We want to add a palm-sized quadcopter with a camera to the range. We'd build it for one of the big toy groups. They take about 100,000 a year and reopen the price every spring, so I need our cost at or under 18 dollars a craft, with something left to give away later. The handset and the USB charging lead exist already and aren't part of this job. The link is 2.4 GHz, and the lead brings 5 V on a two-pin plug with 1.25 mm pitch.

It's for teenagers flying indoors and in the garden on calm days. The camera looks straight ahead, VGA is enough, and it records to an ordinary microSD card (15 x 11 x 1 mm) that they can pull out with their fingers. I want six minutes of hover while it's recording, on one 3.7 V lithium cell and no more than 5.5 W, and a recharge within an hour. The radio should hold at 50 m in the open. With its propellers at any angle it has to drop into a tray 100 mm square and 35 mm deep, and it shouldn't weigh more than 30 g.

It will hit things. It should survive falling 1.5 m onto a hard floor. If a propeller gets caught in hair or a curtain, the motors must cut out within half a second. The battery mustn't come out without a screwdriver. How you make it and who supplies what is up to you, but show me which choices keep the cost down.

**Design reasoning**

**Propellers, watts and grams**

The tray sets the rotor layout. Four rotors in a square take one spacing plus one propeller diameter, and that sum has to stay under 100 mm. A spacing of 52 with 48 mm propellers would use all of it. I take 46 mm between axes and propellers 42.8 mm across. That is 88.8 mm over the turning blades, with 3.2 mm between neighbouring discs. Propellers of 32 mm would allow a smaller craft, but ideal hover power goes as one over the diameter, so they would need 42.8/32 = 1.34 times the power. With six minutes asked from one small cell, that rules them out.

The sum piece by piece comes to about 24.5 g, and I size with that. I estimate 11 g of lift per propeller at 24,000 rpm, still to be tested. Four give 44 g, which is 1.8 times 24.5 g and still 1.5 times the permitted 30 g. Lift goes with speed squared, so hover needs about 18,000 rpm.

For the drive I compare brushless motors with brushed coreless ones. Brushless motors last longer, but each needs six transistors where a brushed one needs a single MOSFET: 24 against 4. The price target decides for brushed. A 6 x 15 mm motor gives 0.48 mN·m at 24,000 rpm. Hover takes 0.48 x (18/24)² = 0.27 mN·m, and stall gives 0.94. The propeller goes straight onto the 0.8 mm shaft, because a gear stage would add parts to reach a speed the motor already has. Diagonal pairs turn the same way and neighbours turn opposite ways, so their torques cancel.

At hover each motor takes about 0.48 A at 2.47 V, or 1.19 W. Four of them, plus 0.19 A for electronics and camera, draw 1.48 A from the cell. The start is harder on it: all four motors together pull 5.8 A, and 6.6 A on a full cell. A 170 mAh cell rated 25C gives only 4.25 A, so I specify 45C, which is 7.65 A, with protection that opens at 8 A. A small slide switch can't carry that current, so it only turns on a MOSFET that does.

**A shell that closes over soldered wires**

The cheapest airframe is a bare circuit board with motor clips. It leaves the cell and the solder joints to take every landing, so I enclose them in two ABS halves, a top shell and a lower frame, parted 16.2 mm above the floor. Flight loads are small: 0.11 N at 32.5 mm from the middle. The fall governs, at 0.0245 x 9.81 x 1.5 = 0.36 J. That asks for a tough plastic more than for thick walls. Walls are 0.95 mm, and 1.05 in the canopy. At 1.5 mm the two halves, about 7 g together, would gain some 4 g.

The cell goes in a belly under the boards. On top it would cover the joints I need to solder and put its foil beside the antenna. The craft stands on this belly. The pods' legs end 6.5 mm up and touch only when it tips. From the floor upward there is 2 mm foam squeezed to 1.5, the 7 mm cell, a 4 mm foam pad squeezed to 2.95, the recorder board, a 3 mm board-to-board connector and the flight board. A cell 17 mm wide would hold 150 mAh. For 170 I take one of 19 x 25 x 7, since more height would cost foam and more length would crowd the nose. It keeps 0.9 mm or more from the walls.

Each motor is pushed up into a collar of the top shell, against a lip. The bore narrows to 6.2 mm, and three crush ribs at 5.9 grip the can. The frame's sleeve guides the lower half, and its cradle closes 0.2 mm under the end cap. Both leads leave the cap, turn inward and rise through a funnel-shaped slot that is open at the seam.

The X-shaped flight board lies at the seam. Four 1.4 x 6 screws clamp it between the bosses of both halves, which ties the gyro firmly to the arms. The screws have 2.9 mm of full thread in the shell. At each arm's tip a loop on the frame also snaps over a tab with 0.2 mm of overlap. I expect about 4 N to spring it, to be tested.

**The camera and its card**

The lens axis is at 14.6 mm, so the seam would cut through a lens barrel split between the halves. I make the nose a separate ABS piece drawn along the lens axis, with a flange trapped inside the shells. The recorder board's tongue is glued between four guides in the nose, so nose and boards form one stiff unit.

The card slot is centred 4.55 mm below the seam. As a notch open to the seam it would take an 11.4 mm wide piece out of the flank. I pay for one slide in the frame's mould instead. It is the only slide on the three body pieces. The card stands 2.3 mm out of the wall over a finger scallop.

**Making and assembling 100,000**

Shell, frame and nose are injection moulded. Thermoformed halves would have cheaper tools but no bosses, hooks or motor bores. The propellers are moulded in PP, which bends when it hits a wall. One mould for each hand runs in white for the front and black for the rear, so the pilot can see the heading. The foam pads are die cut, and the boards are FR4.

Motors, cell, camera, switch and sockets are bought. Motor and cell leads are soldered through the board without plugs, which saves five connectors, and room in the arms. The antenna is a 31 mm wire, a quarter wave at 2.4 GHz, curled under the canopy.

The order keeps each joint in the open:
1. The camera goes into the nose, then the recorder, the flight board on top, and two of the pads and the cell underneath.
2. A nest holds this unit and the motors while all leads are soldered from above, the cell's last.
3. The top shell goes down over the motors, then the frame, with the third pad on its floor, comes up from below, then the screws.
4. Propellers and card go on last.

For service, the card comes out first, then four screws and four hooks free the frame. The cell peels off its pad, and its leads are long enough to fold it aside. Propellers pull off. A motor has to be unsoldered.

**Against the brief**

- Tray: met, 88.8 mm square and 31.1 mm high, in a tray of 100 and 35.
- Mass: met, about 24.5 g of the permitted 30 by the piece-by-piece sum.
- Power: 4 x 1.19 W + 0.19 A x 3.7 V = 5.46 W on paper against 5.5, with little in hand. To be tested.
- Six minutes: not shown yet. The low-voltage cut-off leaves perhaps a tenth of the cell unused, so 150 mAh would stop at about 5.5 minutes. With 170 mAh, nine tenths at 5.46 W / 3.7 V = 1.48 A is 6.2 minutes. Those last 0.2 minutes rest on my estimates of lift and cut-off, so a timed hover while recording must confirm them. If it falls short, the craft has to lose grams or take a larger cell.
- Recharge: 170 mAh at 0.25 A is 41 minutes, about 51 with the taper, of the 60 allowed. Met on paper, to be tested.
- Range of 50 m: to be tested.
- Caught propeller: the controller cuts all four motors after 0.3 s. By then 4.9 W has warmed 0.28 g of copper by about 14 K. To be tested.
- Fall of 1.5 m: to be tested, the hooks first.
- Battery held in by screws: met.
- Camera: met, fixed straight ahead, and its 0.3 megapixels are VGA.
- Card, lead and handset: the slot and socket fit the card and the plug. Pulling the card by hand and the link to the handset are to be tested.
- Cost: not costed, so I can't yet say that it keeps to 18 dollars. Parts, tools and assembly have to be priced at 100,000 a year before release. Brushed direct drive, soldered leads, a fixed camera and a single slide serve it. The recorder's general-purpose controller is the first part to replace when the price is reopened.

I accept one weak spot. The cell has only 16% in hand when all motors start on a full charge; at 150 mAh it would be 2%. The charging socket that fits the existing plug is rated for just 30 matings; the frame's notch takes the plug's leverage, but wear remains. At one charge a flight that is 30 x 6 minutes, or three hours in the air, so this stays open: it takes a longer-lived socket for the same plug, or a new plug on the lead, which I have to ask you for. 
What I don't accept is windows in the belly. They would cool the cell, but also let a pin reach the pouch, and a pierced lithium cell can catch fire. So the belly's walls and floor are closed but for the card slot and the charging lamp's window, and a test has to show that the cell stays cool enough behind them. With the card out, a fine needle slanted down through an end of the slot could still reach the pouch, and so could one through the lamp's window. The cell needs a screen at both, which isn't in the model yet.

design.py (build123d, millimetres) builds the pieces and their assembly, and ends with product, the parts list, where each made piece names the folder of its shop programs. Its other words: bodies: what moves as one, the first standing still; joins: how the copies of a body hold; joints: a tree, each at 0 in the pose drawn; holds_by: the pair that keeps a setting, or hand, or load; flexible: thin and springy; stops: copies that meet at the end of a range; cables: drawn only; order: each copy with the way it comes from, and how far; show: about six seconds of the product at work; yearly: how many are made in a year; spec: the ratings, loads, sizes and flows of such a product; drives: what moves each axis; tools: tool points with their payload; balances: it walks, flies, swims or balances. Part 1 of 2:

FILE: design.py
"""Mini camera quadcopter. The nose points to -y; left and right are the craft's own."""

import functools
from math import cos, hypot, pi, radians, sin, sqrt, tan

from build123d import *


# Layout
SPACING = 46  # between neighbouring rotor axes
ARM = SPACING / sqrt(2)  # from the middle to a rotor axis
ARMS = (-45, -135, 135, 45)
CORNERS = ("front left", "front right", "rear right", "rear left")
SPINS = (-1, 1, -1, 1)  # 1 is anticlockwise from above
BLADE_ANGLES = (-27, 43, 32, -16)
SEAM = 16.2  # shell on frame
WALL = 0.95
DRAFT = 1.5
PLAY = 0.1  # a side, round what a moulding takes in

# The bays between the arms: direction, waist, radius; height and radius of the crease, slope of the roof above it
BAYS = [(-90, 14, 23, 22.4, 39, 36), (0, 14, 23, 21.2, 31, 40), (180, 14, 23, 21.2, 31, 40), (90, 18.6, 52, 19.2, 48, 29)]
CREASE_R = 0.8
ARM_END = ARM - 1.5
RIDGE = [(0, 24.8), (10, 24.2), (20, 22.7), (ARM_END, 21.2)]  # radius and height of the arms' tops

# Canopy and fins: y, half width, top
CANOPY = [(-16.3, 1.5, 20.8), (-15.3, 3.5, 22.7), (-12.5, 6.2, 24.4), (-7.6, 9.8, 25.9), (-2, 11.9, 26.9), (3.5, 12.3, 27.1), (8.5, 11.4, 26.1), (12.5, 9.6, 23.4), (15.5, 7.6, 20.2)]
CANOPY_FOOT, CANOPY_FULL = 18.5, 3.2
CANOPY_WALL = 1.05
FIN = [(2.6, 1.1, 22.2), (4.9, 1.4, 25), (8.5, 1.6, 26.1), (12.5, 1.8, 25.9), (16, 1.8, 24.1), (18.2, 1.6, 20.2)]
FIN_FOOT, FIN_FULL, FIN_X, FIN_SPLAY = 18.8, 6, 11.7, 4

# Motor 0615, from its foot
MOTOR_D, MOTOR_L, MOTOR_FOOT, CAP_H, CAN_WALL = 6, 15, 8.2, 0.8, 0.3
SHAFT_D, SHAFT_OUT = 0.8, 5
TUBE_D, TUBE_FOOT, BUSH_D, BUSH_L = 2, 4.2, 1.5, 1.4
MAGNET_D, MAGNET_L, WINDING_D, WINDING_BORE, WINDING_Z = 4.2, 9, 5.1, 4.5, (3.2, 14)
COMMUTATOR_D, BRUSH_T, BRUSH_Z, BRUSH_ROOT = 1.4, 0.1, 2, 1.7
MOTOR_TOP = MOTOR_FOOT + MOTOR_L
SHAFT_TOP = MOTOR_TOP + SHAFT_OUT
SOCKET_D, END_PLAY = MOTOR_D + 2 * PLAY, 0.2  # collar and sleeve guide the can; lip and cradle shut it in
GRIP_D, GRIP_L, GRIP_R = MOTOR_D - 0.1, 2.6, 0.5  # three crush ribs in the collar
CRADLE_TOP = MOTOR_FOOT - END_PLAY

# Pods, about the rotor axis, x outward along the arm
POD_R, POD_ARC, POD_CORNER = 5.6, 50, 1.2
POD_FLANK = [(1.5, 6.1), (-1.6, 6.1), (-4.5, 3)]
SHOULDER_Z, SHOULDER_SLOPE, SHOULDER_R = 20.6, 30, 0.7
LUG_W, LUG_R, LUG_TOP = 3, 5.9, 20.4
COLLAR_D, COLLAR_TOP, COLLAR_HOLE = 8.3, 25, 5
COLLAR_WINDOW_W, COLLAR_WINDOW_TOP = 3.6, 22
TAB_OUT, TAB_H, TAB_ANGLE = 0.35, 0.6, 18
HOOK_GAP, HOOK_ANGLE, HOOK_SLOT_ANGLE, HOOK_FOOT, HOOK_TOP = 0.15, 45, 29, 14.8, 17.9
HOOK_RAMP = (0.35, 0.7)  # hook and skirt part by 0.2 under 4 N, and spring back from 0.35
RIM_H = 1.4
SLEEVE_D, SLEEVE_FOOT = 8, 11.1
LEG_ANGLES, LEG_FOOT = (0, 90, -90), 6.5
LEG = [(2.4, 1.1), (3.2, 1.1), (4.1, 1.8), (5.2, 1.8)]  # half of its section at the top
CRADLE_H, CRADLE_BACK = 1.1, 1.3
LEAD_SLOT_W, LEAD_SLOT_END, LEAD_SLOT_FLARE, LEAD_HALF = 3.5, 5.4, 3, 0.25  # a funnel for the pair of leads

# Lower frame
TRAY_FLOOR, TRAY_R = 13.3, 1.8
BELLY_HALF, BELLY_FRONT, BELLY_REAR = (11.2, 12.9), (13.4, 13.8), (17.9, 18.3)  # at the floor, at the seam
BELLY_CORNER, BELLY_EDGE = 2, 0.7
CHIN_TOP, CHIN_Y, CHIN_HALF, CHIN_ROOT = 10, (14.8, 15.3), (3.3, 4.1), (4.8, 5.1)  # at the floor, at its top
SCALLOP_X, SCALLOP_R = 11.45, 8  # room for a fingertip under the card

# Screws 1.4 x 6 for plastics, from below
SCREW_AT, SCREW_D, SCREW_L, SCREW_HEAD, SCREW_SEAT = 20.5, 1.4, 6, (2.7, 1.16), 15.2
BOSS_D, PILOT_D, CLEAR_D, COUNTERBORE_D = 3, 1.1, 1.6, 3.1
BRIDGE_W, BRIDGE_TOP, FRAME_BOSS_D, RIB_T = 4.8, 15.8, 4, 1.05

# Nose
NOSE_Z, NOSE_HALF = (9, SEAM, 21.5), (5.5, 6.2, 6.1)  # bottom, widest, top
NOSE_CORNER, NOSE_FRONT, NOSE_FACET = (0.8, 2), -18, 0.6
LENS_Z, BARREL_D, BARREL_FRONT, BEZEL_D, BEZEL_FRONT, APERTURE_D = 14.6, 10.6, -20.1, 6.2, -20.6, (2.5, 3.6)
NOSE_WALL, NOSE_BACK, FLANGE_T, FLANGE_OUT, FLANGE_Z = 1.1, -11.65, 1, 1.1, (10.2, 19.6)
FLANGE_HALF = NOSE_HALF[1] + FLANGE_OUT
TONGUE_HALF, TONGUE_L, GUIDE_X, GUIDE_T = 4.4, 2.2, 3.5, 1.05  # the recorder board's tongue, between four guides in the nose

# Camera block, 0.3 megapixels
CAMERA_W, CAMERA_L, CAMERA_BARREL_D, CAMERA_BARREL_L, LENS_D = 6, 2.4, 5, 2.6, 2.3
CAMERA_SEAT = NOSE_FRONT + NOSE_WALL
RIBBON_W, RIBBON_T, RIBBON_R = 5.4, 0.2, 1.2
TAIL_W, TAIL_L, TAIL_T, TAIL_IN = 12.5, 4.5, 0.3, 3.5  # the usual DVP camera tail, 24 ways at 0.5

# Propeller, about the middle of its blades: radius, chord, pitch angle, thickness, sag
BLADE_Z, HUB_D, HUB_FOOT, HUB_TOP, HUB_WAIST = 29.1, 4, -4.9, 2, (-1.6, 0.6)
BLADE = [(1.2, 2.6, 25, 1, 0.2), (4, 3.9, 24, 0.85, 0.3), (7, 5.2, 22, 0.8, 0.45), (10, 6, 20, 0.78, 0.55), (13, 6.1, 18, 0.78, 0.55), (16, 5.6, 17, 0.78, 0.45),
         (18.4, 4.5, 16, 0.78, 0.3), (20.2, 3, 15, 0.75, 0.15), (21.1, 1.7, 14, 0.75, 0), (21.4, 0.8, 14, 0.75, 0)]
HUB_BORE, HUB_FLATS = 1, 0.75  # the bore's three flats grip the 0.8 shaft, and yield into the room between them
BLADE_EDGE, BLADE_CAMBER, BLADE_LEAD = 0.2, 0.06, 0.45  # an arched plate, round ahead and tapered behind, as thin as PP fills
BLADE_POLES = [(0, 0, 0), (0.04, 0.35, 1.3), (0.5, 1.8, 0.8), (0.85, 0.9, 1.55), (1, 0, 0)]  # shares of chord, camber and thickness

# Boards
BOARD_T, BOARD_GAP, BOARD_TIP, BOARD_FRONT = 0.8, 0.2, 26.9, NOSE_BACK + 0.15
BOARD_TOP = SEAM + BOARD_T
STACK_AT, STACK_H = (7.5, 2.5), 3  # the recorder plugs on under the flight board: Hirose DF12, 10 ways
STACK_BODY, STACK_BLADE, STACK_BASE = (4.7, 3.8), (3.3, 2.2, 1.5), 0.8
RECORDER_HALF, RECORDER_REAR = 11.2, 12.5
RECORDER_TOP = SEAM - STACK_H
RECORDER_Z = RECORDER_TOP - BOARD_T
WIRE_HOLE, CELL_HOLE = 0.6, 0.9
MOTOR_PAD_AT, MOTOR_PAD_HALF, LED_AT, LED_HOLE = 25.5, 0.95, 23.6, 1.2
CELL_PADS, THERMISTOR_AT = [(6.5, 15), (-6.5, 15)], (8.9, 15.2)  # plus and minus; the cell's third lead
ANTENNA_AT = (-10, 5.5)

# Cell 701925, with its protection strip folded onto the rear end under tape
CELL_W, CELL_L, CELL_H, CELL_FRONT, STRIP_L = 19, 25, 7, -11, 2
# It lies between foam pads, each squeezed by a quarter or a little more, and 0.9 or more from smooth walls
FOAM_PAD_T, CELL_PAD_T, PAD_SQUEEZE, PAD_R = 2, 4, 0.25, 1
CELL_Z = WALL + FOAM_PAD_T * (1 - PAD_SQUEEZE)
CELL_TOP = CELL_Z + CELL_H
PAD_HALF, PAD_FRONT, PAD_REAR, PAD_LEG = 7.5, -9.5, 13, 5
FOAM_PAD = [(-PAD_HALF, PAD_FRONT), (PAD_HALF, PAD_FRONT), (PAD_HALF, PAD_REAR), (-PAD_HALF, PAD_REAR)]
CELL_PAD = [*FOAM_PAD[:2], (PAD_HALF, RECORDER_REAR - 1), (PAD_HALF - PAD_LEG, RECORDER_REAR - 1), (PAD_HALF - PAD_LEG, PAD_FRONT + PAD_LEG), (-PAD_HALF, PAD_FRONT + PAD_LEG)]  # an L round the card socket
THIN_PAD = [(-9, -3.5), (2, -3.5), (2, 10), (-9, 10)]  # it keeps the card socket's metal off the pouch

# Slide switch, in the notch of the left flank
SWITCH_AT, SWITCH_L, SWITCH_BODY, SWITCH_H, SWITCH_TRAVEL = (10.6, 2.5), 6.7, (-1, 1.6), 1.4, 1.5
SWITCH_PEG, SWITCH_PEG_D = (0.33, 1.5), 0.9
KNOB_W, KNOB_L, SWITCH_NOTCH_W, SWITCH_NOTCH_TOP = 1.3, 2.5, 6, 18.4
# Charging socket under the tail, for the two-pin 1.25 plug (PicoBlade) of such toys' USB leads
CHARGE_Y, CHARGE_W, CHARGE_BODY, CHARGE_H, CHARGE_PITCH, CHARGE_HOLE = 13.9, 4.25, (-1.05, 4.45), 3.5, 1.25, 0.5
CHARGE_PLAY, CHARGE_LEAD_IN = 0.05, 3  # its mouth sits in the frame's notch, which takes the plug's leverage off the pins
CHARGE_LAMP_AT, CHARGE_LAMP_WINDOW = (-4.1, 16.3), (1.2, 1)
# microSD card 15 x 11 x 1 in its socket under the recorder, open to the right flank, ridge down
CARD_L, CARD_W, CARD_T, CARD_RIDGE, CARD_OUT, CARD_LIFT = 15, 11, 0.7, 0.3, 4.35, 0.4
CARD_SOCKET_AT, CARD_SOCKET_L, CARD_SOCKET_W, CARD_SOCKET_H = (-4.6, 3.3), 11.45, 11.95, 1.55
CARD_SLOT_W, CARD_SLOT_H, CARD_SLOT_FLARE = 11.4, 1, 0.2
CARD_END, CARD_Z = CARD_SOCKET_AT[0] - CARD_SOCKET_L / 2 - CARD_OUT, RECORDER_Z - CARD_LIFT - CARD_T / 2
SILL_Z = CARD_Z - CARD_SLOT_H / 2
RIBBON_MOUTH, RIBBON_SOCKET = -10.3, (15.2, 5.6, 2)
RIBBON_Z = RECORDER_TOP + RIBBON_SOCKET[2] / 2

FOOT = (Align.CENTER, Align.CENTER, Align.MIN)
HEAD = (Align.CENTER, Align.CENTER, Align.MAX)


def slope(angle):
    return tan(radians(angle))


def on_arms(radius=ARM, z=0):
    """A place on each arm, its x pointing outward."""
    return [Rot(0, 0, a) * Pos(radius, 0, z) for a in ARMS]


def across(y):
    """The plane across the craft at y, facing ahead."""
    return Plane.XZ.offset(-y)


def turned(points, half_angle=180):
    """The solid that the closed line of (radius, z) sweeps about z, to both sides of x."""
    with BuildPart() as part:
        with BuildSketch(Plane.XZ.rotated((0, 0, -half_angle))):
            Polygon(*points, align=None)
        revolve(axis=Axis.Z, revolution_arc=2 * half_angle)
    return part.part


def drafted(xs, ys, z0, z1, angle=1):
    """A block between xs and ys at z0 that narrows toward z1."""
    with BuildPart() as block:
        for z, less in ((z0, 0), (z1, 2 * abs(z1 - z0) * slope(angle))):
            with BuildSketch(Plane.XY.offset(z)), Locations((sum(xs) / 2, sum(ys) / 2)):
                Rectangle(abs(xs[1] - xs[0]) - less, abs(ys[1] - ys[0]) - less)
        loft(ruled=True)
    return block.part


def about(middle, width):
    return middle - width / 2, middle + width / 2


# The outside


def arch(y, half, top, foot, full):
    """A section across y that stands on foot; full is 2 for an ellipse, 6 for nearly square."""
    turns = [pi * k / 12 for k in range(13)]
    reach = [(abs(cos(t)) ** full + abs(sin(t)) ** full) ** (-1 / full) for t in turns]
    points = [(half * r * cos(t) * (1 - 0.08 * r * sin(t)), y, foot + (top - foot) * r * sin(t)) for r, t in zip(reach, turns)]
    return Face(Wire([Edge.make_spline(points, parameters=list(range(13))), Edge.make_line(points[-1], points[0])]))


def hump(rows, foot, full, inset, count):
    """A smooth body along y through rows of (y, half width, top), thinner by inset all round."""
    guide = Edge.make_spline([(half, y, top) for y, half, top in rows])
    sections = []
    for k in range(count + 1):
        at, way = guide @ (k / count), guide % (k / count)
        half, top = at.X - inset * hypot(1, way.X / way.Y), at.Z - inset * hypot(1, way.Z / way.Y)
        if half > 0.5 and top > foot + 0.5 and at.Y > rows[0][0] + 2.5 * inset - 0.01:
            sections.append(arch(at.Y, half, top, foot - inset, full))
    with BuildPart() as part:
        loft(sections)
    return part.part


def pod_plan(inset, z):
    """A pod's outline at height z; it narrows away from the seam."""
    inset += abs(z - SEAM) * slope(DRAFT)
    with BuildSketch(Plane.XY.offset(z)) as plan:
        with BuildLine():
            tip = CenterArc((0, 0), POD_R, -POD_ARC, 2 * POD_ARC)
            Polyline(tip @ 1, *POD_FLANK, *[(x, -y) for x, y in POD_FLANK[::-1]], tip @ 0)
        make_face()
        if inset:
            offset(amount=-inset, kind=Kind.INTERSECTION)
        fillet(plan.vertices().filter_by(lambda v: -2 < v.X < 2), POD_CORNER - inset / 2)
    return plan.sketch


def shell_pod(inset):
    """Base, shoulder, lugs, collar and tab of the top shell round one motor."""
    shoulder = [(r, SHOULDER_Z - inset / cos(radians(SHOULDER_SLOPE)) - (r - COLLAR_D / 2) * slope(SHOULDER_SLOPE)) for r in (8, 2)]
    with BuildPart() as pod:
        loft([pod_plan(inset, SEAM), pod_plan(inset, COLLAR_TOP)], ruled=True)
        add(turned([(0, SEAM), (8, SEAM), *shoulder, (0, shoulder[1][1])]), mode=Mode.INTERSECT)
        if not inset:
            fillet(pod.edges().filter_by(lambda e: min((e @ 0).Z, (e @ 1).Z) > SEAM + 1 and hypot((e @ 0.5).X, (e @ 0.5).Y) > COLLAR_D / 2), SHOULDER_R)
            with BuildPart() as lugs:
                with BuildSketch(Plane.XY.offset(SEAM + 1)):
                    RectangleRounded(LUG_W, 2 * LUG_R, 0.9)
                extrude(amount=LUG_TOP - SEAM - 1, taper=DRAFT)
                fillet(lugs.edges().group_by(Axis.Z)[-1], 0.4)
            with Locations((0, 0, SHOULDER_Z - 1)):
                Cone(COLLAR_D / 2 + 0.06, COLLAR_D / 2 - 0.07, COLLAR_TOP - SHOULDER_Z + 1, align=FOOT)
            fillet(pod.edges().group_by(Axis.Z)[-1], 0.5)
            add(turned([(POD_R - 0.5, SEAM), (POD_R + TAB_OUT, SEAM), (POD_R + TAB_OUT, SEAM + TAB_H), (POD_R - 0.5, SEAM + TAB_H)], TAB_ANGLE))
    return pod.part


@functools.cache
def shell_skin(inset=0):
    """The top shell as one solid; inset by WALL, the room inside it."""
    with BuildPart() as skin:
        with BuildSketch(Plane.XZ):
            with BuildLine():
                ridge = Spline([(r, z - inset) for r, z in RIDGE], tangents=[(1, 0), (1, -0.1)])
                Polyline(ridge @ 1, (ARM_END, SEAM), (0, SEAM), ridge @ 0)
            make_face()
        revolve(axis=Axis.Z)
        for way, waist, radius, crease, crease_radius, roof in BAYS:
            with Locations(Rot(0, 0, way) * Pos(waist + radius, 0, SEAM)):
                Cone(radius + inset, radius + inset + 12 * slope(DRAFT), 12, align=FOOT, mode=Mode.SUBTRACT)
            low = crease_radius + inset / sin(radians(roof)) - 4 / slope(roof)
            with Locations(Rot(0, 0, way) * Pos(waist + crease_radius, 0, crease - 4)):
                Cone(low, low + 12 / slope(roof), 12, align=FOOT, mode=Mode.SUBTRACT)
        if not inset:
            fillet(skin.edges().filter_by(lambda e: e.length > 25 and SEAM + 1 < (e @ 0.5).Z < 22.6), CREASE_R)
        add(hump(CANOPY, CANOPY_FOOT, CANOPY_FULL, CANOPY_WALL * bool(inset), 16))
        with Locations(*[Pos(side * FIN_X, 0) * Rot(0, 0, -side * FIN_SPLAY) for side in (1, -1)]):
            add(hump(FIN, FIN_FOOT, FIN_FULL, inset, 10))
        with Locations(*on_arms()):
            add(shell_pod(inset))
    return skin.part


def belly_at(z, inset=0):
    """Half width, front and rear of the belly at height z."""
    return [a + (b - a) * z / SEAM - inset for a, b in (BELLY_HALF, BELLY_FRONT, BELLY_REAR)]


def belly(inset):
    """The box that holds the cell, with the chin under the nose."""
    with BuildPart() as box:
        for z in (inset, SEAM):
            half, front, rear = belly_at(z, inset)
            with BuildSketch(Plane.XY.offset(z)), Locations((0, (rear - front) / 2)):
                RectangleRounded(2 * half, front + rear, BELLY_CORNER - inset)
        loft(ruled=True)
        fillet(box.edges().group_by(Axis.Z)[0], BELLY_EDGE - inset / 2)
        for z in (inset, CHIN_TOP):
            y, half, root = (a + (b - a) * z / CHIN_TOP for a, b in (CHIN_Y, CHIN_HALF, CHIN_ROOT))
            y, half, root = y - inset, half - inset * slope(22.5), root - inset
            corners = [(half, -y), (root, root - half - y), (root, -10)]
            with BuildSketch(Plane.XY.offset(z)):
                Polygon(*corners, *[(-a, b) for a, b in corners[::-1]], align=None)
        loft(ruled=True)
        # The finger scallop; the top of its wall is the sill that leads the card to its socket
        with Locations((-SCALLOP_X - SCALLOP_R, CARD_SOCKET_AT[1], 0)):
            Cone(SCALLOP_R + inset + SILL_Z * slope(0.6), SCALLOP_R + inset, SILL_Z, align=FOOT, mode=Mode.SUBTRACT)
    return box.part


def hook():
    """The loop that snaps over a tab of the top shell."""
    inner, outer = POD_R + HOOK_GAP, POD_R + HOOK_GAP + WALL
    with BuildPart() as loop:
        add(turned([(POD_R - 0.3, HOOK_FOOT), (outer - 0.3, HOOK_FOOT), (outer - 0.03, HOOK_FOOT + 0.3), (outer, SEAM), (outer - 0.04, HOOK_TOP), (inner + HOOK_RAMP[0], HOOK_TOP),
                    (inner, HOOK_TOP - HOOK_RAMP[1]), (inner, SEAM), (POD_R - 0.3, SEAM)], HOOK_ANGLE))
        add(hook_slot(), mode=Mode.SUBTRACT)
    return loop.part


@functools.cache
def leg():
    with BuildPart() as part:
        with BuildSketch(Plane.XY.offset(SEAM - RIM_H)):
            Polygon(*[(x, -y) for x, y in LEG], *LEG[::-1], align=None)
        extrude(amount=LEG_FOOT - SEAM + RIM_H, taper=2)
        outer = part.faces().sort_by(Axis.X)[-1]
        fillet(outer.edges().sort_by(Axis.Z)[:3], 0.5)
    return part.part


def cradle():
    """The floor under a motor, open where its leads come out."""
    with BuildPart() as floor:
        with Locations((0, 0, CRADLE_TOP)):
            Cone(MOTOR_D / 2 - 0.1, MOTOR_D / 2, CRADLE_H, align=HEAD)
        split(bisect_by=Plane.YZ.offset(-CRADLE_BACK))
    return floor.part


def frame_pod(inset):
    """Rim, hook, sleeve, legs and cradle of the lower frame round one motor."""
    under = TRAY_FLOOR + inset / cos(radians(SHOULDER_SLOPE)) + 0.2
    with BuildPart() as pod:
        loft([pod_plan(inset, TRAY_FLOOR - 1), pod_plan(inset, SEAM)], ruled=True)
        if inset:  # no rim stands behind the hook, so that its posts bend with the pod's floor
            add(turned([(SLEEVE_D / 2, under), (POD_R + HOOK_GAP, under), (POD_R + HOOK_GAP, SEAM), (SLEEVE_D / 2, SEAM)], HOOK_ANGLE))
        add(turned([(0, under), (SLEEVE_D / 2 - 0.2, under), (8, under + (8.2 - SLEEVE_D / 2) * slope(SHOULDER_SLOPE)), (8, SEAM + 2), (0, SEAM + 2)]), mode=Mode.INTERSECT)
        if not inset:
            with Locations((0, 0, SLEEVE_FOOT)):
                Cone(SLEEVE_D / 2, SLEEVE_D / 2 + 0.15, SEAM - RIM_H - SLEEVE_FOOT, align=FOOT)
            add([hook(), cradle(), *[leg().rotate(Axis.Z, a) for a in LEG_ANGLES]])
    return pod.part


def tray(inset):
    """The shallow X under the flight board."""
    floor = TRAY_FLOOR + inset
    with BuildPart() as part:
        with Locations((0, 0, floor)):
            Cylinder(ARM - 2.8, SEAM - floor, align=FOOT)
        for way, waist, radius, *_ in BAYS:
            edge, place = radius + inset, Rot(0, 0, way) * Pos(waist + radius, 0)
            foot = (edge + (SEAM - floor) * slope(DRAFT), floor)
            with BuildSketch(Plane(place * Plane.XZ.location)) as bay:
                Polygon((0, floor - 1), (edge + 2.4, floor - 1), (edge + 2.4, floor), foot, (edge, SEAM), (0, SEAM), align=None)
                fillet(bay.vertices().sort_by_distance((*foot, 0))[0], TRAY_R - inset)
            revolve(axis=Axis(place.position, (0, 0, 1)), mode=Mode.SUBTRACT)
    return part.part


@functools.cache
def frame_skin(inset=0):
    """The lower frame as one solid; inset by WALL, the room inside it."""
    with BuildPart() as skin:
        add(tray(inset))
        if inset == WALL:
            with Locations(*on_arms(SCREW_AT)):
                add(drafted(about(0, BRIDGE_W), about(0, 16), TRAY_FLOOR, BRIDGE_TOP), mode=Mode.SUBTRACT)
        add(belly(inset))
        with Locations(*on_arms()):
            add(frame_pod(inset))
    return skin.part


def nose_face(y, grow):
    """The nose seen from ahead, at y."""
    zs = (NOSE_Z[0] - grow, NOSE_Z[1], NOSE_Z[2] + grow)
    side = [(half + grow, z) for half, z in zip(NOSE_HALF, zs)]
    with BuildSketch(across(y)) as face:
        Polygon(*side, *[(-x, z) for x, z in side[::-1]], align=None)
        fillet(face.vertices().group_by(Axis.Y)[-1], NOSE_CORNER[1] + grow)
        fillet(face.vertices().group_by(Axis.Y)[0], max(NOSE_CORNER[0] + grow, 0.3))
    return face.sketch


# Openings


def nose_notch():
    with BuildPart() as notch:
        extrude(nose_face(NOSE_BACK, PLAY), NOSE_BACK - NOSE_FRONT)
    return notch.part


def flange_slot():
    with BuildPart() as slot:
        for z, play in ((SEAM, 0.45), (BOARD_TOP, 0.4), (BOARD_TOP + 0.6, PLAY + 0.02), (FLANGE_Z[1] + 0.2, PLAY - 0.01)):
            with BuildSketch(Plane.XY.offset(z)), Locations((0, NOSE_BACK - FLANGE_T / 2)):
                Rectangle(2 * (FLANGE_HALF + play), FLANGE_T + 2 * play)
        loft(ruled=True)
    return slot.part


def collar_window():
    return drafted((2, COLLAR_D / 2 + 0.15), about(0, COLLAR_WINDOW_W + 0.1), SEAM + 1, COLLAR_WINDOW_TOP)


def switch_notch():
    return drafted((12, 16), about(SWITCH_AT[1], SWITCH_NOTCH_W), SEAM, SWITCH_NOTCH_TOP, 3)


def charge_notches():
    """A seat for the charging socket, and a window for its lamp."""
    deep, (wide, high), through = CHARGE_H + CHARGE_PLAY, CHARGE_LAMP_WINDOW, (16.5, 20)
    seat = drafted(about(0, CHARGE_W + 2 * CHARGE_PLAY + 2 * deep * slope(CHARGE_LEAD_IN)), through, SEAM, SEAM - deep, CHARGE_LEAD_IN)
    return [seat, drafted(about(CHARGE_LAMP_AT[0], wide), through, SEAM, SEAM - high, 3)]


def lead_slot():
    """It narrows downward from the seam, and gathers the leads as the frame goes on."""
    with BuildPart() as slot:
        for z in (SEAM, SLEEVE_FOOT - 0.5):
            deep = SEAM - z
            with BuildSketch(Plane.XY.offset(z)), Locations((-LEAD_SLOT_END / 2 - 1, 0)):
                Rectangle(LEAD_SLOT_END - 2 - 2 * deep * slope(1), LEAD_SLOT_W - 2 * deep * slope(LEAD_SLOT_FLARE))
        loft(ruled=True)
    return slot.part


def sleeve_bore():
    r = SOCKET_D / 2
    return turned([(0, CRADLE_TOP), (r, CRADLE_TOP), (r + 0.05, SEAM - 2), (r + 0.4, SEAM - 1.6), (r + 0.4, SEAM), (0, SEAM)])


def collar_bore():
    r, lip, grip = SOCKET_D / 2, COLLAR_HOLE / 2, MOTOR_TOP - GRIP_L
    with BuildPart() as bore:
        add(turned([(0, SEAM), (r + 0.13, SEAM), (r, MOTOR_TOP), (lip + 0.05, MOTOR_TOP), (lip, COLLAR_TOP), (0, COLLAR_TOP)]))
        with PolarLocations(GRIP_D / 2 + GRIP_R, 3, start_angle=60):
            add(turned([(0, grip), (GRIP_R / 2, grip), (GRIP_R, grip + 0.6), (GRIP_R, MOTOR_TOP), (0, MOTOR_TOP)]), mode=Mode.SUBTRACT)
    return bore.part


def pilot_hole():
    r, floor = PILOT_D / 2, SCREW_SEAT + SCREW_L + 0.55
    return turned([(0, BOARD_TOP), (r + 0.2, BOARD_TOP), (r, BOARD_TOP + 0.2), (r, floor), (0, floor)])


def hook_slot(inner=POD_R - 0.4):
    return turned([(inner, HOOK_FOOT - 1), (POD_R + 2, HOOK_FOOT - 1), (POD_R + 2, SEAM + TAB_H + HOOK_GAP), (inner, SEAM + TAB_H + HOOK_GAP)], HOOK_SLOT_ANGLE)


def card_slot(reach=-15):
    """Close round the card, with a flared mouth."""
    wall = belly_at(CARD_Z)[0]
    with BuildPart() as slot:
        for x, flare in ((WALL + 0.5 - wall, 0), (CARD_SLOT_FLARE - wall, 0), (-wall - 0.1, CARD_SLOT_FLARE), (reach, CARD_SLOT_FLARE)):
            with BuildSketch(Plane.YZ.offset(x)), Locations((CARD_SOCKET_AT[1], CARD_Z)):
                RectangleRounded(CARD_SLOT_W + 2 * flare, CARD_SLOT_H + 2 * flare, 0.2 + flare)
        loft(ruled=True)
    return slot.part


@functools.cache
def shell_room():
    """All that is hollow in the top shell."""
    with BuildPart() as room:
        add(shell_skin(WALL))
        with BuildPart(mode=Mode.SUBTRACT):
            # Screw bosses, tied to the arms' walls
            with Locations(*on_arms(SCREW_AT)):
                add(turned([(0, BOARD_TOP), (BOSS_D / 2, BOARD_TOP), (BOSS_D / 2 + 0.12, COLLAR_TOP), (0, COLLAR_TOP)]))
                add(drafted(about(0, RIB_T), about(0, 14), COLLAR_TOP, BOARD_TOP + 1.5, 0.6))
            # Slotted blocks that take the nose's flange
            for side in (1, -1):
                add(drafted((side * (NOSE_HALF[1] - 0.1), side * (FLANGE_HALF + 1.4)), (-16, NOSE_BACK + 1.4), COLLAR_TOP, BOARD_TOP, 0.6))
    return room.part


@functools.cache
def shell_openings():
    """Notches for nose and switch, the motors' sockets with their windows, and the screws' pilot holes."""
    with BuildPart() as openings:
        add([nose_notch(), switch_notch(), flange_slot()])
        with Locations(*on_arms()):
            add([collar_bore(), collar_window()])
        with Locations(*on_arms(SCREW_AT)):
            add(pilot_hole())
    return openings.part


@functools.cache
def frame_room():
    """All that is hollow in the lower frame."""
    with BuildPart() as room:
        add(frame_skin(WALL))
        with Locations(*on_arms(SCREW_AT, TRAY_FLOOR)):  # screw bosses
            Cone(FRAME_BOSS_D / 2 + 0.1, FRAME_BOSS_D / 2, SEAM - TRAY_FLOOR, align=FOOT, mode=Mode.SUBTRACT)
    return room.part


@functools.cache
def frame_openings_above():
    """Notches for nose and charging socket, and the motors' sleeves with their lead slots."""
    with BuildPart() as openings:
        add([nose_notch(), *charge_notches()])
        with Locations(*on_arms()):
            add([sleeve_bore(), lead_slot()])
    return openings.part


@functools.cache
def frame_openings_below():
    """The holes for screws and lamps."""
    with BuildPart() as openings:
        with Locations(*on_arms(SCREW_AT)):
            add(turned([(0, TRAY_FLOOR), (COUNTERBORE_D / 2, TRAY_FLOOR), (COUNTERBORE_D / 2 - 0.03, SCREW_SEAT), (CLEAR_D / 2, SCREW_SEAT), (CLEAR_D / 2, SEAM), (0, SEAM)]))
        with Locations(*on_arms(LED_AT + 0.2, TRAY_FLOOR)):
            Cylinder(LED_HOLE / 2, WALL + 0.2, align=FOOT)
    return openings.part


# Moulded pieces


def make_top_shell():
    with BuildPart() as shell:
        add(shell_skin())
        add([shell_room(), shell_openings()], mode=Mode.SUBTRACT)
    return shell.part


def make_lower_frame():
    with BuildPart() as frame:
        add(frame_skin())
        add([frame_room(), frame_openings_above(), frame_openings_below(), card_slot()], mode=Mode.SUBTRACT)
    return frame.part


@functools.cache
def make_nose():
    lens_axis = Axis((0, 0, LENS_Z), (0, 1, 0))
    stop = CAMERA_SEAT - CAMERA_BARREL_L - PLAY
    with BuildPart() as nose:
        loft([nose_face(NOSE_BACK, 0), nose_face(NOSE_FRONT + NOSE_FACET, -0.1), nose_face(NOSE_FRONT, -NOSE_FACET)], ruled=True)
        with BuildSketch(Plane.XY.offset(LENS_Z)) as barrel:
            Polygon((0, NOSE_FRONT + 0.9), (BARREL_D / 2, NOSE_FRONT + 0.9), (BARREL_D / 2 - 0.4, BARREL_FRONT), (BEZEL_D / 2 + 0.1, BARREL_FRONT), (BEZEL_D / 2 - 0.2, BEZEL_FRONT), (0, BEZEL_FRONT), align=None)
            fillet(barrel.vertices().group_by(Axis.X)[-2], 0.8)
        revolve(axis=lens_axis)
        with BuildSketch(across(NOSE_BACK)), Locations((0, sum(FLANGE_Z) / 2)):
            RectangleRounded(2 * FLANGE_HALF, FLANGE_Z[1] - FLANGE_Z[0], 0.5)
        extrude(amount=FLANGE_T)
        loft([nose_face(NOSE_BACK, -NOSE_WALL), nose_face(CAMERA_SEAT, -NOSE_WALL - 0.1)], ruled=True, mode=Mode.SUBTRACT)
        # Two ribs keep the camera upright
        with BuildSketch(across(CAMERA_SEAT)), Locations((0, RECORDER_TOP + GUIDE_T)), GridLocations(CAMERA_W + 2 * PLAY + 2.5, 0, 2, 1):
            Rectangle(2.5, 1)
        extrude(amount=-2, taper=1)
        # Four guides take the recorder board's tongue, with a lead-in
        for side in (1, -1):
            for way in (1, -1):
                with BuildPart() as guide:
                    with BuildSketch(across(CAMERA_SEAT)), Locations((side * (GUIDE_X + 0.8), RECORDER_Z + BOARD_T / 2 + way * (BOARD_T + GUIDE_T) / 2)):
                        Rectangle(1.8, GUIDE_T)
                    extrude(amount=CAMERA_SEAT - NOSE_BACK, taper=0.6)
                    chamfer(guide.faces().sort_by(Axis.Y)[-1].edges().sort_by(Axis.Z)[0 if way > 0 else -1], 0.3)
        seat = CAMERA_BARREL_D / 2 + PLAY
        with BuildSketch(Plane.XY.offset(LENS_Z)):
            Polygon((0, CAMERA_SEAT), (seat + 0.2, CAMERA_SEAT), (seat, CAMERA_SEAT - 0.3), (seat, stop), (APERTURE_D[0] / 2, stop), (APERTURE_D[0] / 2, stop - 0.5), (APERTURE_D[1] / 2, BEZEL_FRONT), (0, BEZEL_FRONT), align=None)
        revolve(axis=lens_axis, mode=Mode.SUBTRACT)
    return nose.part


def blade_points(radius, chord, pitch, thick, sag, face):
    """The poles of a blade's section, from the leading edge: face is 1 on top, -1 below, 0 midway."""
    points = []
    for share, arched, full in BLADE_POLES:
        ahead, camber, height = (BLADE_LEAD - share) * chord, arched * BLADE_CAMBER * chord, BLADE_EDGE + full * (thick - BLADE_EDGE)
        points.append((radius, ahead * cos(radians(pitch)), ahead * sin(radians(pitch)) + camber - sag + face * height / 2 / cos(radians(pitch))))
    return points


@functools.cache
def make_propeller_ccw():
    sections = []
    for row in BLADE:
        top, under = blade_points(*row, 1), blade_points(*row, -1)
        sections.append(Face(Wire([Edge.make_bezier(*top), Edge.make_line(top[-1], under[-1]), Edge.make_bezier(*under[::-1]), Edge.make_line(under[0], top[0])])))
    hub, floor = HUB_D / 2, SHAFT_TOP - BLADE_Z
    with BuildPart() as propeller:
        blade = loft(sections)
        add(blade.rotate(Axis.Z, 180))
        with BuildSketch(Plane.YZ):
            with BuildLine():
                Polyline((hub, HUB_WAIST[1]), (hub, HUB_WAIST[0]), (hub - 0.1, HUB_FOOT), (0, HUB_FOOT), (0, HUB_TOP))
                EllipticalCenterArc((0, HUB_WAIST[1]), hub, HUB_TOP - HUB_WAIST[1], start_angle=0, arc_size=90)
            make_face()
        revolve(axis=Axis.Z)
        with BuildSketch(Plane.XY.offset(HUB_FOOT)):
            Circle(HUB_BORE / 2)
            RegularPolygon(HUB_FLATS / 2, 3, major_radius=False, mode=Mode.INTERSECT)
        extrude(amount=floor - HUB_FOOT, mode=Mode.SUBTRACT)
        with Locations((0, 0, HUB_FOOT)):
            Cone(HUB_BORE / 2 + 0.2, HUB_FLATS / 2 - 0.05, 0.5, align=FOOT, mode=Mode.SUBTRACT)
    return propeller.part


@functools.cache
def make_propeller_cw():
    with BuildPart() as propeller:
        add(mirror(make_propeller_ccw(), Plane.XZ, mode=Mode.PRIVATE))
    return propeller.part


# Boards and pads


def motor_pads():
    """For each motor, the holes of its plus and its minus lead."""
    return [[tuple((place * Pos(0, side * MOTOR_PAD_HALF)).position)[:2] for side in (1, -1)] for place in on_arms(MOTOR_PAD_AT)]


def flight_board_outline():
    with BuildSketch() as outline:
        Circle(BOARD_TIP)
        for way, waist, radius, *_ in BAYS:
            with Locations(Rot(0, 0, way) * Pos(waist + radius, 0)):
                Circle(radius + WALL + BOARD_GAP, mode=Mode.SUBTRACT)
        with Locations((0, BOARD_FRONT)):
            Rectangle(2 * FLANGE_HALF + 0.8, 5, align=(Align.CENTER, Align.MAX), mode=Mode.SUBTRACT)
        fillet(outline.vertices(), 0.6)
    return outline.sketch


def make_flight_board():
    with BuildPart() as board:
        extrude(flight_board_outline(), BOARD_T)
        with BuildSketch():
            with Locations(*on_arms(SCREW_AT)):
                Circle(CLEAR_D / 2)
            with Locations(*sum(motor_pads(), []), ANTENNA_AT, THERMISTOR_AT):
                Circle(WIRE_HOLE / 2)
            with Locations(*CELL_PADS):
                Circle(CELL_HOLE / 2)
            with Locations((0, CHARGE_Y)), GridLocations(CHARGE_PITCH, 0, 2, 1):
                Circle(CHARGE_HOLE / 2)
            with Locations((SWITCH_AT[0] + SWITCH_PEG[0], SWITCH_AT[1])), GridLocations(0, 2 * SWITCH_PEG[1], 1, 2):
                Circle(SWITCH_PEG_D / 2)
        extrude(amount=BOARD_T, mode=Mode.SUBTRACT)
    return board.part


def recorder_board_outline():
    """Its front edge is the shoulder for the nose."""
    with BuildSketch() as outline:
        with Locations((0, (NOSE_BACK + RECORDER_REAR) / 2)):
            RectangleRounded(2 * RECORDER_HALF, RECORDER_REAR - NOSE_BACK, 1)
        with Locations((0, NOSE_BACK)):
            RectangleRounded(2 * TONGUE_HALF, 2 * TONGUE_L, 0.6)
        with Locations((TONGUE_HALF + 0.5, NOSE_BACK), (-TONGUE_HALF - 0.5, NOSE_BACK)):  # the router's reliefs
            Circle(0.5, mode=Mode.SUBTRACT)
    return outline.sketch


def make_recorder_board():
    with BuildPart() as board:
        extrude(recorder_board_outline(), BOARD_T)
    return board.part


def foam(corners, thickness):
    with BuildPart() as pad:
        with BuildSketch() as outline:
            Polygon(*corners, align=None)
            fillet(outline.vertices(), PAD_R)
        extrude(amount=thickness)
    return pad.part


def make_foam_pad():
    return foam(FOAM_PAD, FOAM_PAD_T)


def make_cell_pad():
    return foam(CELL_PAD, CELL_PAD_T)


def make_thin_pad():
    return foam(THIN_PAD, FOAM_PAD_T)


# Bought pieces


def ring(outer, bore, z0, z1):
    return turned([(bore / 2, z0), (outer / 2, z0), (outer / 2, z1), (bore / 2, z1)])


def make_motor_can():
    """The drawn can, with the tube that carries magnet and bushes."""
    r, lid = MOTOR_D / 2, MOTOR_L - CAN_WALL
    with BuildPart() as can:
        add(turned([(r, CAP_H), (r, MOTOR_L - 0.2), (r - 0.2, MOTOR_L), (BUSH_D / 2, MOTOR_L), (BUSH_D / 2, TUBE_FOOT), (TUBE_D / 2, TUBE_FOOT), (TUBE_D / 2, lid), (r - CAN_WALL, lid), (r - CAN_WALL, CAP_H)]))
    return can.part


def make_motor_magnet():
    with BuildPart() as magnet:
        add(ring(MAGNET_D, TUBE_D, TUBE_FOOT, TUBE_FOOT + MAGNET_L))
    return magnet.part


def make_motor_bush():
    with BuildPart() as bush:
        add(ring(BUSH_D, SHAFT_D + 0.03, 0, BUSH_L))
    return bush.part


def make_motor_end_cap():
    with BuildPart() as cap:
        Cylinder(MOTOR_D / 2, CAP_H, align=FOOT)
        add(ring(MOTOR_D - 2 * CAN_WALL, MOTOR_D - 2 * CAN_WALL - 1, CAP_H, CAP_H + 0.8))
        with PolarLocations(0, 2), Locations((BRUSH_ROOT, COMMUTATOR_D / 2 + BRUSH_T + 0.3, CAP_H)):
            Box(0.8, 0.6, BRUSH_Z - CAP_H + 0.5, align=FOOT)
    return cap.part


def make_motor_brush():
    with BuildPart() as brush:
        with Locations((BRUSH_ROOT + 0.4, COMMUTATOR_D / 2, BRUSH_Z)):
            Box(BRUSH_ROOT + 1.2, BRUSH_T, 0.6, align=(Align.MAX, Align.MIN, Align.CENTER))
    return brush.part


def make_motor_shaft():
    with BuildPart() as shaft:
        with Locations((0, 0, CAP_H)):
            Cylinder(SHAFT_D / 2, MOTOR_L + SHAFT_OUT - CAP_H, align=FOOT)
        chamfer(shaft.edges().filter_by(GeomType.CIRCLE), 0.1)
    return shaft.part


def make_motor_winding():
    """The self-supporting cup, on the commutator's disc."""
    low, high = WINDING_Z
    with BuildPart() as winding:
        add([ring(WINDING_D, WINDING_BORE, low, high), ring(WINDING_D, SHAFT_D, low, low + 0.6), ring(COMMUTATOR_D, SHAFT_D, CAP_H + 0.4, low)])
    return winding.part


def make_cell():
    with BuildPart() as cell:
        Box(CELL_W, CELL_L, CELL_H, align=(Align.CENTER, Align.MIN, Align.MIN))
        fillet(cell.edges().filter_by(lambda e: e.center().Y < CELL_L - 1), 1)
    return cell.part


def make_cell_protection():
    with BuildPart() as strip:
        with Locations((0, CELL_L, 0)):
            Box(CELL_W, STRIP_L, CELL_H, align=(Align.CENTER, Align.MIN, Align.MIN))
        fillet(strip.edges().filter_by(lambda e: e.center().Y > CELL_L + STRIP_L / 4), 1)
    return strip.part


def make_camera_block():
    """From its seat in the nose, looking to -y."""
    with BuildPart() as block:
        Box(CAMERA_W, CAMERA_L, CAMERA_W, align=(Align.CENTER, Align.MIN, Align.CENTER))
        with BuildSketch(across(0)):
            Circle(CAMERA_BARREL_D / 2)
        extrude(amount=CAMERA_BARREL_L)
        chamfer(block.edges().group_by(Axis.Y)[0], 0.2)
    return block.part


def make_camera_lens():
    with BuildPart() as lens:
        with BuildSketch(across(-CAMERA_BARREL_L)):
            Circle(LENS_D / 2)
        extrude(amount=0.7)
        fillet(lens.edges().group_by(Axis.Y)[0], 0.4)
    return lens.part


def make_camera_ribbon():
    back, low, end = CAMERA_L + RIBBON_T / 2, RIBBON_Z - LENS_Z, RIBBON_MOUTH + TAIL_IN - CAMERA_SEAT
    with BuildPart() as ribbon:
        with BuildLine(Plane.YZ) as run:
            FilletPolyline((back, CAMERA_W / 2), (back, low), (end - TAIL_L, low), radius=RIBBON_R)
        with BuildSketch(Plane.XY.offset(CAMERA_W / 2)), Locations((0, back)):
            Rectangle(RIBBON_W, RIBBON_T)
        sweep(path=run.line)
        with Locations((0, end, low)):
            Box(TAIL_W, TAIL_L, TAIL_T, align=(Align.CENTER, Align.MAX, Align.CENTER))
    return ribbon.part


def make_ribbon_socket():
    """From its mouth, which opens to -y."""
    with BuildPart() as socket:
        Box(*RIBBON_SOCKET, align=(Align.CENTER, Align.MIN, Align.MIN))
        with Locations((0, 0, RIBBON_SOCKET[2] / 2)):
            Box(TAIL_W, TAIL_IN, TAIL_T - 0.02, align=(Align.CENTER, Align.MIN, Align.CENTER), mode=Mode.SUBTRACT)
        chamfer(socket.faces().sort_by(Axis.Y)[0].inner_wires()[0].edges(), 0.3)
    return socket.part


def make_stack_plug():
    """It hangs under z = 0."""
    with BuildPart() as plug:
        Box(*STACK_BODY, STACK_BASE, align=HEAD)
        with Locations((0, 0, -STACK_BASE)):
            Box(*STACK_BLADE, align=HEAD)
        chamfer(plug.edges().group_by(Axis.Z)[0], 0.2)
    return plug.part


def make_stack_socket():
    long, wide, deep = STACK_BLADE
    with BuildPart() as socket:
        Box(*STACK_BODY, STACK_H - STACK_BASE, align=FOOT)
        with Locations((0, 0, STACK_H - STACK_BASE)):
            Box(long, wide - 0.02, deep + 0.1, align=HEAD, mode=Mode.SUBTRACT)
        chamfer(socket.faces().sort_by(Axis.Z)[-1].inner_wires()[0].edges(), 0.3)
    return socket.part


def make_card_socket():
    """Its mouth opens to -x, and ramps up from the board."""
    with BuildPart() as socket:
        Box(CARD_SOCKET_L, CARD_SOCKET_W, CARD_SOCKET_H, align=FOOT)
        with Locations((-CARD_SOCKET_L / 2, 0, CARD_LIFT)):
            Box(CARD_L - CARD_OUT, CARD_W, CARD_T - 0.02, align=(Align.MIN, Align.CENTER, Align.MIN), mode=Mode.SUBTRACT)
        for x, flare in ((0, CARD_LIFT - 0.03), (1, 0)):
            with BuildSketch(Plane.YZ.offset(x - CARD_SOCKET_L / 2)), Locations((0, CARD_LIFT - flare)):
                Rectangle(CARD_W + 2 * flare, CARD_T - 0.02 + 2 * flare, align=(Align.CENTER, Align.MIN))
        loft(ruled=True, mode=Mode.SUBTRACT)
    return socket.part


def make_card():
    half = CARD_W / 2
    with BuildPart() as card:
        with BuildSketch() as outline:
            Polygon((0, -half), (8.6, -half), (9.9, 1.3 - half), (CARD_L, 1.3 - half), (CARD_L, half), (0, half), align=None)
            fillet(outline.vertices().filter_by(lambda v: v.X in (0, CARD_L)), 0.8)
        extrude(amount=CARD_T)
        with Locations((0.6, 0, CARD_T)):  # the ridge for a fingernail
            Box(1, CARD_W - 2, CARD_RIDGE, align=FOOT)
    return card.part


def make_switch_body():
    """Its knob stands out to +x and slides along y."""
    rear, front = SWITCH_BODY
    with BuildPart() as body:
        with Locations(((rear + front) / 2, 0, 0)):
            Box(front - rear, SWITCH_L, SWITCH_H, align=FOOT)
        with Locations(((rear + front) / 2, 0, SWITCH_H / 2)):
            Box(front - rear - 0.8, 4 + SWITCH_TRAVEL, SWITCH_H - 0.5, mode=Mode.SUBTRACT)
        with Locations((front, 0, SWITCH_H / 2)):
            Box(1, KNOB_W + SWITCH_TRAVEL + 0.2, SWITCH_H - 0.5, mode=Mode.SUBTRACT)
        with Locations((SWITCH_PEG[0], 0, 0)), GridLocations(0, 2 * SWITCH_PEG[1], 1, 2):
            Cylinder(SWITCH_PEG_D / 2 - 0.08, 0.5, align=HEAD)
    return body.part


def make_switch_slider():
    rear, front = SWITCH_BODY
    with BuildPart() as slider:
        with Locations(((rear + front) / 2, 0, SWITCH_H / 2)):
            Box(front - rear - 0.86, 4, SWITCH_H - 0.56)
            Box((front - rear) / 2 + KNOB_L, KNOB_W, SWITCH_H - 0.56, align=(Align.MIN, Align.CENTER, Align.CENTER))
    return slider.part


def make_charging_socket():
    """It hangs under z = 0, its mouth to +y."""
    rear, mouth = CHARGE_BODY
    with BuildPart() as socket:
        with Locations((0, (rear + mouth) / 2, 0)):
            Box(CHARGE_W, mouth - rear, CHARGE_H, align=HEAD)
        with Locations((0, mouth, -CHARGE_H / 2)):
            Box(CHARGE_W - 1, 3.2, CHARGE_H - 1, align=(Align.CENTER, Align.MAX, Align.CENTER), mode=Mode.SUBTRACT)
        with GridLocations(CHARGE_PITCH, 0, 2, 1):
            Cylinder(0.18, BOARD_T + 0.6, align=FOOT)
            with Locations((0, mouth - 0.8, -CHARGE_H / 2)):
                Box(0.3, 2.6, 0.5, align=(Align.CENTER, Align.MAX, Align.CENTER))
    return socket.part


def make_screw():
    r, (head, high) = SCREW_D / 2, SCREW_HEAD
    with BuildPart() as screw:
        add(turned([(0, -SCREW_L), (0.15, -SCREW_L), (r, 0.8 * SCREW_D - SCREW_L), (r, 0), (head / 2, 0), (head / 2, 0.6 * high), (0.35 * head, high), (0, high)]))
        with BuildSketch(Plane.XY.offset(high)):
            Rectangle(1.5, 0.35)
            Rectangle(0.35, 1.5)
        extrude(amount=-0.6, mode=Mode.SUBTRACT)
    return screw.part


# Wiring

UP, DOWN = [0, 0, 1], [0, 0, -1]


def wire(d, colour, points):
    return {"d": d, "finish": f"{colour} plastic", "through": [["airframe", list(at), list(way)] for at, way in points]}


def motor_lead(place, side, colour):
    """Out of the end cap, up the pod's inner side and into the tip of the board."""
    start, bend, end = -1.9, 1.27, MOTOR_PAD_AT - ARM
    rise, inward = start - 2 * bend, tuple(-(Rot(place.orientation) * Pos(1, 0)).position)
    run = [(start, LEAD_HALF, MOTOR_FOOT, DOWN), (start - bend, LEAD_HALF, MOTOR_FOOT - bend, inward), (rise, LEAD_HALF, MOTOR_FOOT, UP), (rise, LEAD_HALF, SEAM - 2 * bend, UP),
           ((rise + end) / 2, (LEAD_HALF + MOTOR_PAD_HALF) / 2, SEAM - bend, tuple((Rot(place.orientation) * Pos(-1, side * 0.4)).position)), (end, MOTOR_PAD_HALF, SEAM, UP)]
    return wire(0.4, colour, [((place * Pos(x, side * y, z)).position, way) for x, y, z, way in run])


def cell_lead(d, colour, start, end):
    """Across the tail and up into the board, long enough to fold the cell aside."""
    bend, top, way = 2.7, CELL_TOP, 1 if end[0] > start[0] else -1
    run = [((x, start[1], top + bend), (way, 0, 0)) for x in (start[0] + way * bend, end[0] - way * bend)]
    return wire(d, colour, [((*start, top), UP), *run, ((*end, SEAM), UP)])

CELL_LEADS = [(0.9, "red", (-3.5, 14.2), CELL_PADS[0]), (0.9, "black", (3.5, 15.2), CELL_PADS[1]), (0.5, "yellow", (-1.5, 13.3), THERMISTOR_AT)]
LEAD_COLOURS = {-1: ("red", "blue"), 1: ("white", "black")}
ANTENNA_R, ANTENNA_Z = 7, 20.5  # a quarter wave, 31 long, curled under the canopy

if __name__ == "__main__":
    motors = on_arms(ARM, MOTOR_FOOT)
    rotors = [Pos(place.position) * Rot(0, 0, angle) for place, angle in zip(on_arms(ARM, BLADE_Z), BLADE_ANGLES)]
    camera, cell, switch = Pos(0, CAMERA_SEAT, LENS_Z), Pos(0, CELL_FRONT, CELL_Z), Pos(*SWITCH_AT, BOARD_TOP)
    can, magnet, bush, end_cap, brush = make_motor_can(), make_motor_magnet(), make_motor_bush(), make_motor_end_cap(), make_motor_brush()
    shaft, winding, screw = make_motor_shaft(), make_motor_winding(), make_screw()
    assembly = Compound(children=[
        Location() * make_lower_frame(),  # Lower frame-1
        Location() * make_top_shell(),  # Top shell-1
        Location() * make_nose(),  # Nose-1
        rotors[0] * make_propeller_cw(),  # Front propeller CW-1
        rotors[1] * make_propeller_ccw(),  # Front propeller CCW-1
        rotors[2] * make_propeller_cw(),  # Rear propeller CW-1
        rotors[3] * make_propeller_ccw(),  # Rear propeller CCW-1
        *[place * can for place in motors],  # Motor can
        *[place * magnet for place in motors],  # Motor magnet
        *[place * Pos(0, 0, z) * bush for z in (TUBE_FOOT, MOTOR_L - BUSH_L) for place in motors],  # Motor bush
        *[place * end_cap for place in motors],  # Motor end cap
        *[place * Rot(0, 0, turn) * brush for turn in (0, 180) for place in motors],  # Motor brush
        *[place * shaft for place in motors],  # Motor shaft
        *[place * winding for place in motors],  # Motor winding
        Pos(0, 0, SEAM) * make_flight_board(),  # Flight board-1
        switch * make_switch_body(),  # Switch body-1
        switch * Pos(0, -SWITCH_TRAVEL / 2) * make_switch_slider(),  # Switch slider-1
        Pos(0, CHARGE_Y, SEAM) * make_charging_socket(),  # Charging socket-1
        Pos(*STACK_AT, SEAM) * make_stack_plug(),  # Stack plug-1
        Pos(0, 0, RECORDER_Z) * make_recorder_board(),  # Recorder board-1
        Pos(*STACK_AT, RECORDER_TOP) * make_stack_socket(),  # Stack socket-1
        Pos(*CARD_SOCKET_AT, RECORDER_Z) * Rot(180, 0, 0) * make_card_socket(),  # Card socket-1
        Pos(CARD_END, CARD_SOCKET_AT[1], RECORDER_Z - CARD_LIFT) * Rot(180, 0, 0) * make_card(),  # Memory card-1
        Pos(0, RIBBON_MOUTH, RECORDER_TOP) * make_ribbon_socket(),  # Ribbon socket-1
        camera * make_camera_block(),  # Camera block-1
        camera * make_camera_lens(),  # Camera lens-1
        camera * make_camera_ribbon(),  # Camera ribbon-1
        Pos(0, 0, (WALL + CELL_Z - FOAM_PAD_T) / 2) * make_foam_pad(),  # Foam pad-1
        Pos(0, 0, (CELL_TOP + RECORDER_Z - CELL_PAD_T) / 2) * make_cell_pad(),  # Cell pad-1
        Pos(0, 0, (CELL_TOP + RECORDER_Z - CARD_SOCKET_H - FOAM_PAD_T) / 2) * make_thin_pad(),  # Thin pad-1
        cell * make_cell(),  # Cell-1
        cell * make_cell_protection(),  # Cell protection-1
        *[place * Rot(180, 0, 0) * screw for place in on_arms(SCREW_AT, SCREW_SEAT)],  # Screw
    ])

MOTOR = "coreless brushed DC motor 0615, 3.7 V 2.8 W, 14000 rpm/V, 0.8 mm shaft"
CELL = "lithium polymer cell 701925, 3.7 V 170 mAh 45C (7.65 A, charge 2C), with 8 A protection circuit and 10k thermistor, three leads"
CAMERA = "camera module 6 x 6, GC0308 0.3 megapixel, 2.8 V, with 24-way DVP ribbon"
SWITCH = "slide switch SPDT MSK-12C02, 2.5 mm knob, with detent"
PROPELLERS = ("Front propeller CW-1", "Front propeller CCW-1", "Rear propeller CW-1", "Rear propeller CCW-1")
ROTORS = [f"{corner} rotor" for corner in CORNERS]


def motor_copies(n):
    return [f"Motor {part}-{n}" for part in ("can", "magnet", "bush", "end cap", "brush", "shaft", "winding")] + [f"Motor bush-{n + 4}", f"Motor brush-{n + 4}"]


def spin(*turns):
    return {rotor: 360 * count for rotor, count in zip(ROTORS, turns)}


product = {
    "name": "Mini quadcopter with camera",
    "yearly": 100000,
    "pieces": {
        "Lower frame": {"folder": "lower_frame", "material": "ABS", "finish": "white plastic"},
        "Top shell": {"folder": "top_shell", "material": "ABS", "finish": "#ee5a10 plastic"},
        "Nose": {"folder": "nose", "material": "ABS", "finish": "black plastic"},
        "Front propeller CW": {"folder": "propeller_cw", "material": "PP", "finish": "white plastic"},
        "Front propeller CCW": {"folder": "propeller_ccw", "material": "PP", "finish": "white plastic"},
        "Rear propeller CW": {"folder": "propeller_cw", "material": "PP", "finish": "black plastic"},
        "Rear propeller CCW": {"folder": "propeller_ccw", "material": "PP", "finish": "black plastic"},
        "Flight board": {"folder": "flight_board", "material": "FR4", "finish": "green plastic"},
        "Recorder board": {"folder": "recorder_board", "material": "FR4", "finish": "green plastic"},
        "Foam pad": {"folder": "foam_pad", "material": "foam", "finish": "black foam"},
        "Cell pad": {"folder": "cell_pad", "material": "foam", "finish": "black foam"},
        "Thin pad": {"folder": "thin_pad", "material": "foam", "finish": "black foam"},
        "Motor can": {"bought": MOTOR, "material": "steel", "finish": "nickel", "grams": 0.62},
        "Motor magnet": {"bought": MOTOR, "material": "neodymium magnet", "finish": "blackened steel", "grams": 0.66},
        "Motor bush": {"bought": MOTOR, "material": "sintered bronze", "finish": "bronze", "grams": 0.012},
        "Motor end cap": {"bought": MOTOR, "material": "PBT-GF30", "finish": "black plastic", "grams": 0.04},
        "Motor brush": {"bought": MOTOR, "material": "phosphor bronze", "finish": "brass", "grams": 0.002},
        "Motor shaft": {"bought": MOTOR, "material": "stainless steel 420", "finish": "stainless steel", "grams": 0.07},
        "Motor winding": {"bought": MOTOR, "material": "copper", "finish": "copper", "grams": 0.28},
        "Switch body": {"bought": SWITCH, "material": "steel", "finish": "nickel", "grams": 0.05},
        "Switch slider": {"bought": SWITCH, "material": "PA6", "finish": "black plastic", "grams": 0.01},
        "Charging socket": {"bought": "socket PicoBlade 53048-0210, 2 pins 1.25 mm, 1 A", "material": "PA6", "finish": "white plastic", "grams": 0.07},
        "Card socket": {"bought": "microSD socket DM3D-SF, push-pull", "material": "stainless steel 304", "finish": "stainless steel", "grams": 0.25},
        "Memory card": {"bought": "microSD card 2 GB", "material": "epoxy", "finish": "black plastic", "grams": 0.25},
        "Ribbon socket": {"bought": "FPC socket FH12-24S-0.5SH, 24 ways 0.5 mm", "material": "PA6", "finish": "#d8cfb4 plastic", "grams": 0.25},
        "Stack plug": {"bought": "board-to-board plug DF12E(3.0)-10DP-0.5V, 10 ways, 0.3 A each", "material": "PA6", "finish": "#d8cfb4 plastic", "grams": 0.03},
        "Stack socket": {"bought": "board-to-board socket DF12C(3.0)-10DS-0.5V, 10 ways, 0.3 A each", "material": "PA6", "finish": "#d8cfb4 plastic", "grams": 0.04},
        "Camera block": {"bought": CAMERA, "material": "PC", "finish": "black plastic", "grams": 0.2},
        "Camera lens": {"bought": CAMERA, "material": "glass", "finish": "#b0203c plastic", "grams": 0.01},
        "Camera ribbon": {"bought": CAMERA, "material": "polyimide", "finish": "#c8801e plastic", "grams": 0.02, "flexible": True},
        "Cell": {"bought": CELL, "material": "lithium polymer", "finish": "aluminium", "grams": 4.5},
        "Cell protection": {"bought": CELL, "material": "polyimide", "finish": "#d8a818 plastic", "grams": 0.3},
        "Screw": {"bought": "TAPPING 1.4x6"},
    },
    "bodies": {
        "airframe": ["Lower frame-1"],
        **{rotor: [PROPELLERS[k], f"Motor shaft-{k + 1}", f"Motor winding-{k + 1}"] for k, rotor in enumerate(ROTORS)},
        "switch knob": ["Switch slider-1"],
    },
    "joins": [
        ["Lower frame-1", "Top shell-1", "snap"],
        *[[f"Motor can-{k + 1}", "Top shell-1", "press"] for k in range(4)],
        *[[PROPELLERS[k], f"Motor shaft-{k + 1}", "press"] for k in range(4)],
        ["Camera block-1", "Nose-1", "glue"],
        ["Recorder board-1", "Nose-1", "glue"],
        ["Switch body-1", "Flight board-1", "solder"],
        ["Charging socket-1", "Flight board-1", "solder"],
        ["Stack plug-1", "Flight board-1", "solder"],
        ["Stack socket-1", "Recorder board-1", "solder"],
        ["Card socket-1", "Recorder board-1", "solder"],
        ["Ribbon socket-1", "Recorder board-1", "solder"],
        ["Memory card-1", "Card socket-1", "press"],  # the socket's contact springs hold it
        ["Camera ribbon-1", "Ribbon socket-1", "press"],  # the socket's flip lock clamps it
        ["Stack plug-1", "Stack socket-1", "press"],  # the contact springs hold it, and the cell pad presses it home
        # The pads are self-adhesive foam, the cell pad on both faces
        ["Foam pad-1", "Lower frame-1", "glue"],
        ["Cell pad-1", "Recorder board-1", "glue"],
        ["Cell pad-1", "Cell-1", "glue"],
        ["Thin pad-1", "Card socket-1", "glue"],
    ],
    "joints": [
        *[{"name": rotor, "type": "hinge", "on": "airframe", "moves": rotor, "at": list(place.position), "axis": [0, 0, way]} for rotor, place, way in zip(ROTORS, on_arms(ARM, MOTOR_TOP), SPINS)],
        {"name": "power switch", "type": "slide", "on": "airframe", "moves": "switch knob", "at": [*SWITCH_AT, BOARD_TOP + SWITCH_H / 2], "axis": [0, 1, 0], "range": [0, SWITCH_TRAVEL], "holds_by": ["Switch slider-1", "Switch body-1"]},
    ],
    "stops": [{"joint": "power switch", "at": at, "between": ["Switch slider-1", "Switch body-1"]} for at in (0, SWITCH_TRAVEL)],
    # Direct drive at 3.7 V: 24,000 rpm and 0.48 mN m on 0.77 A lift 11 g a rotor; stalled, 0.94 mN m on 1.4 A. It hovers at 18,000 rpm.
    "drives": [{"joint": rotor, "by": [f"Motor can-{k + 1}", f"Motor shaft-{k + 1}"], "rated": 0.00048, "peak": 0.00094, "speed": 144000, "brake": False} for k, rotor in enumerate(ROTORS)],
    # The camera is fixed, and nothing else is carried.
    "tools": [{"on": "Camera lens-1", "at": [0, BEZEL_FRONT, LENS_Z], "payload_kg": 0}],
    "balances": True,
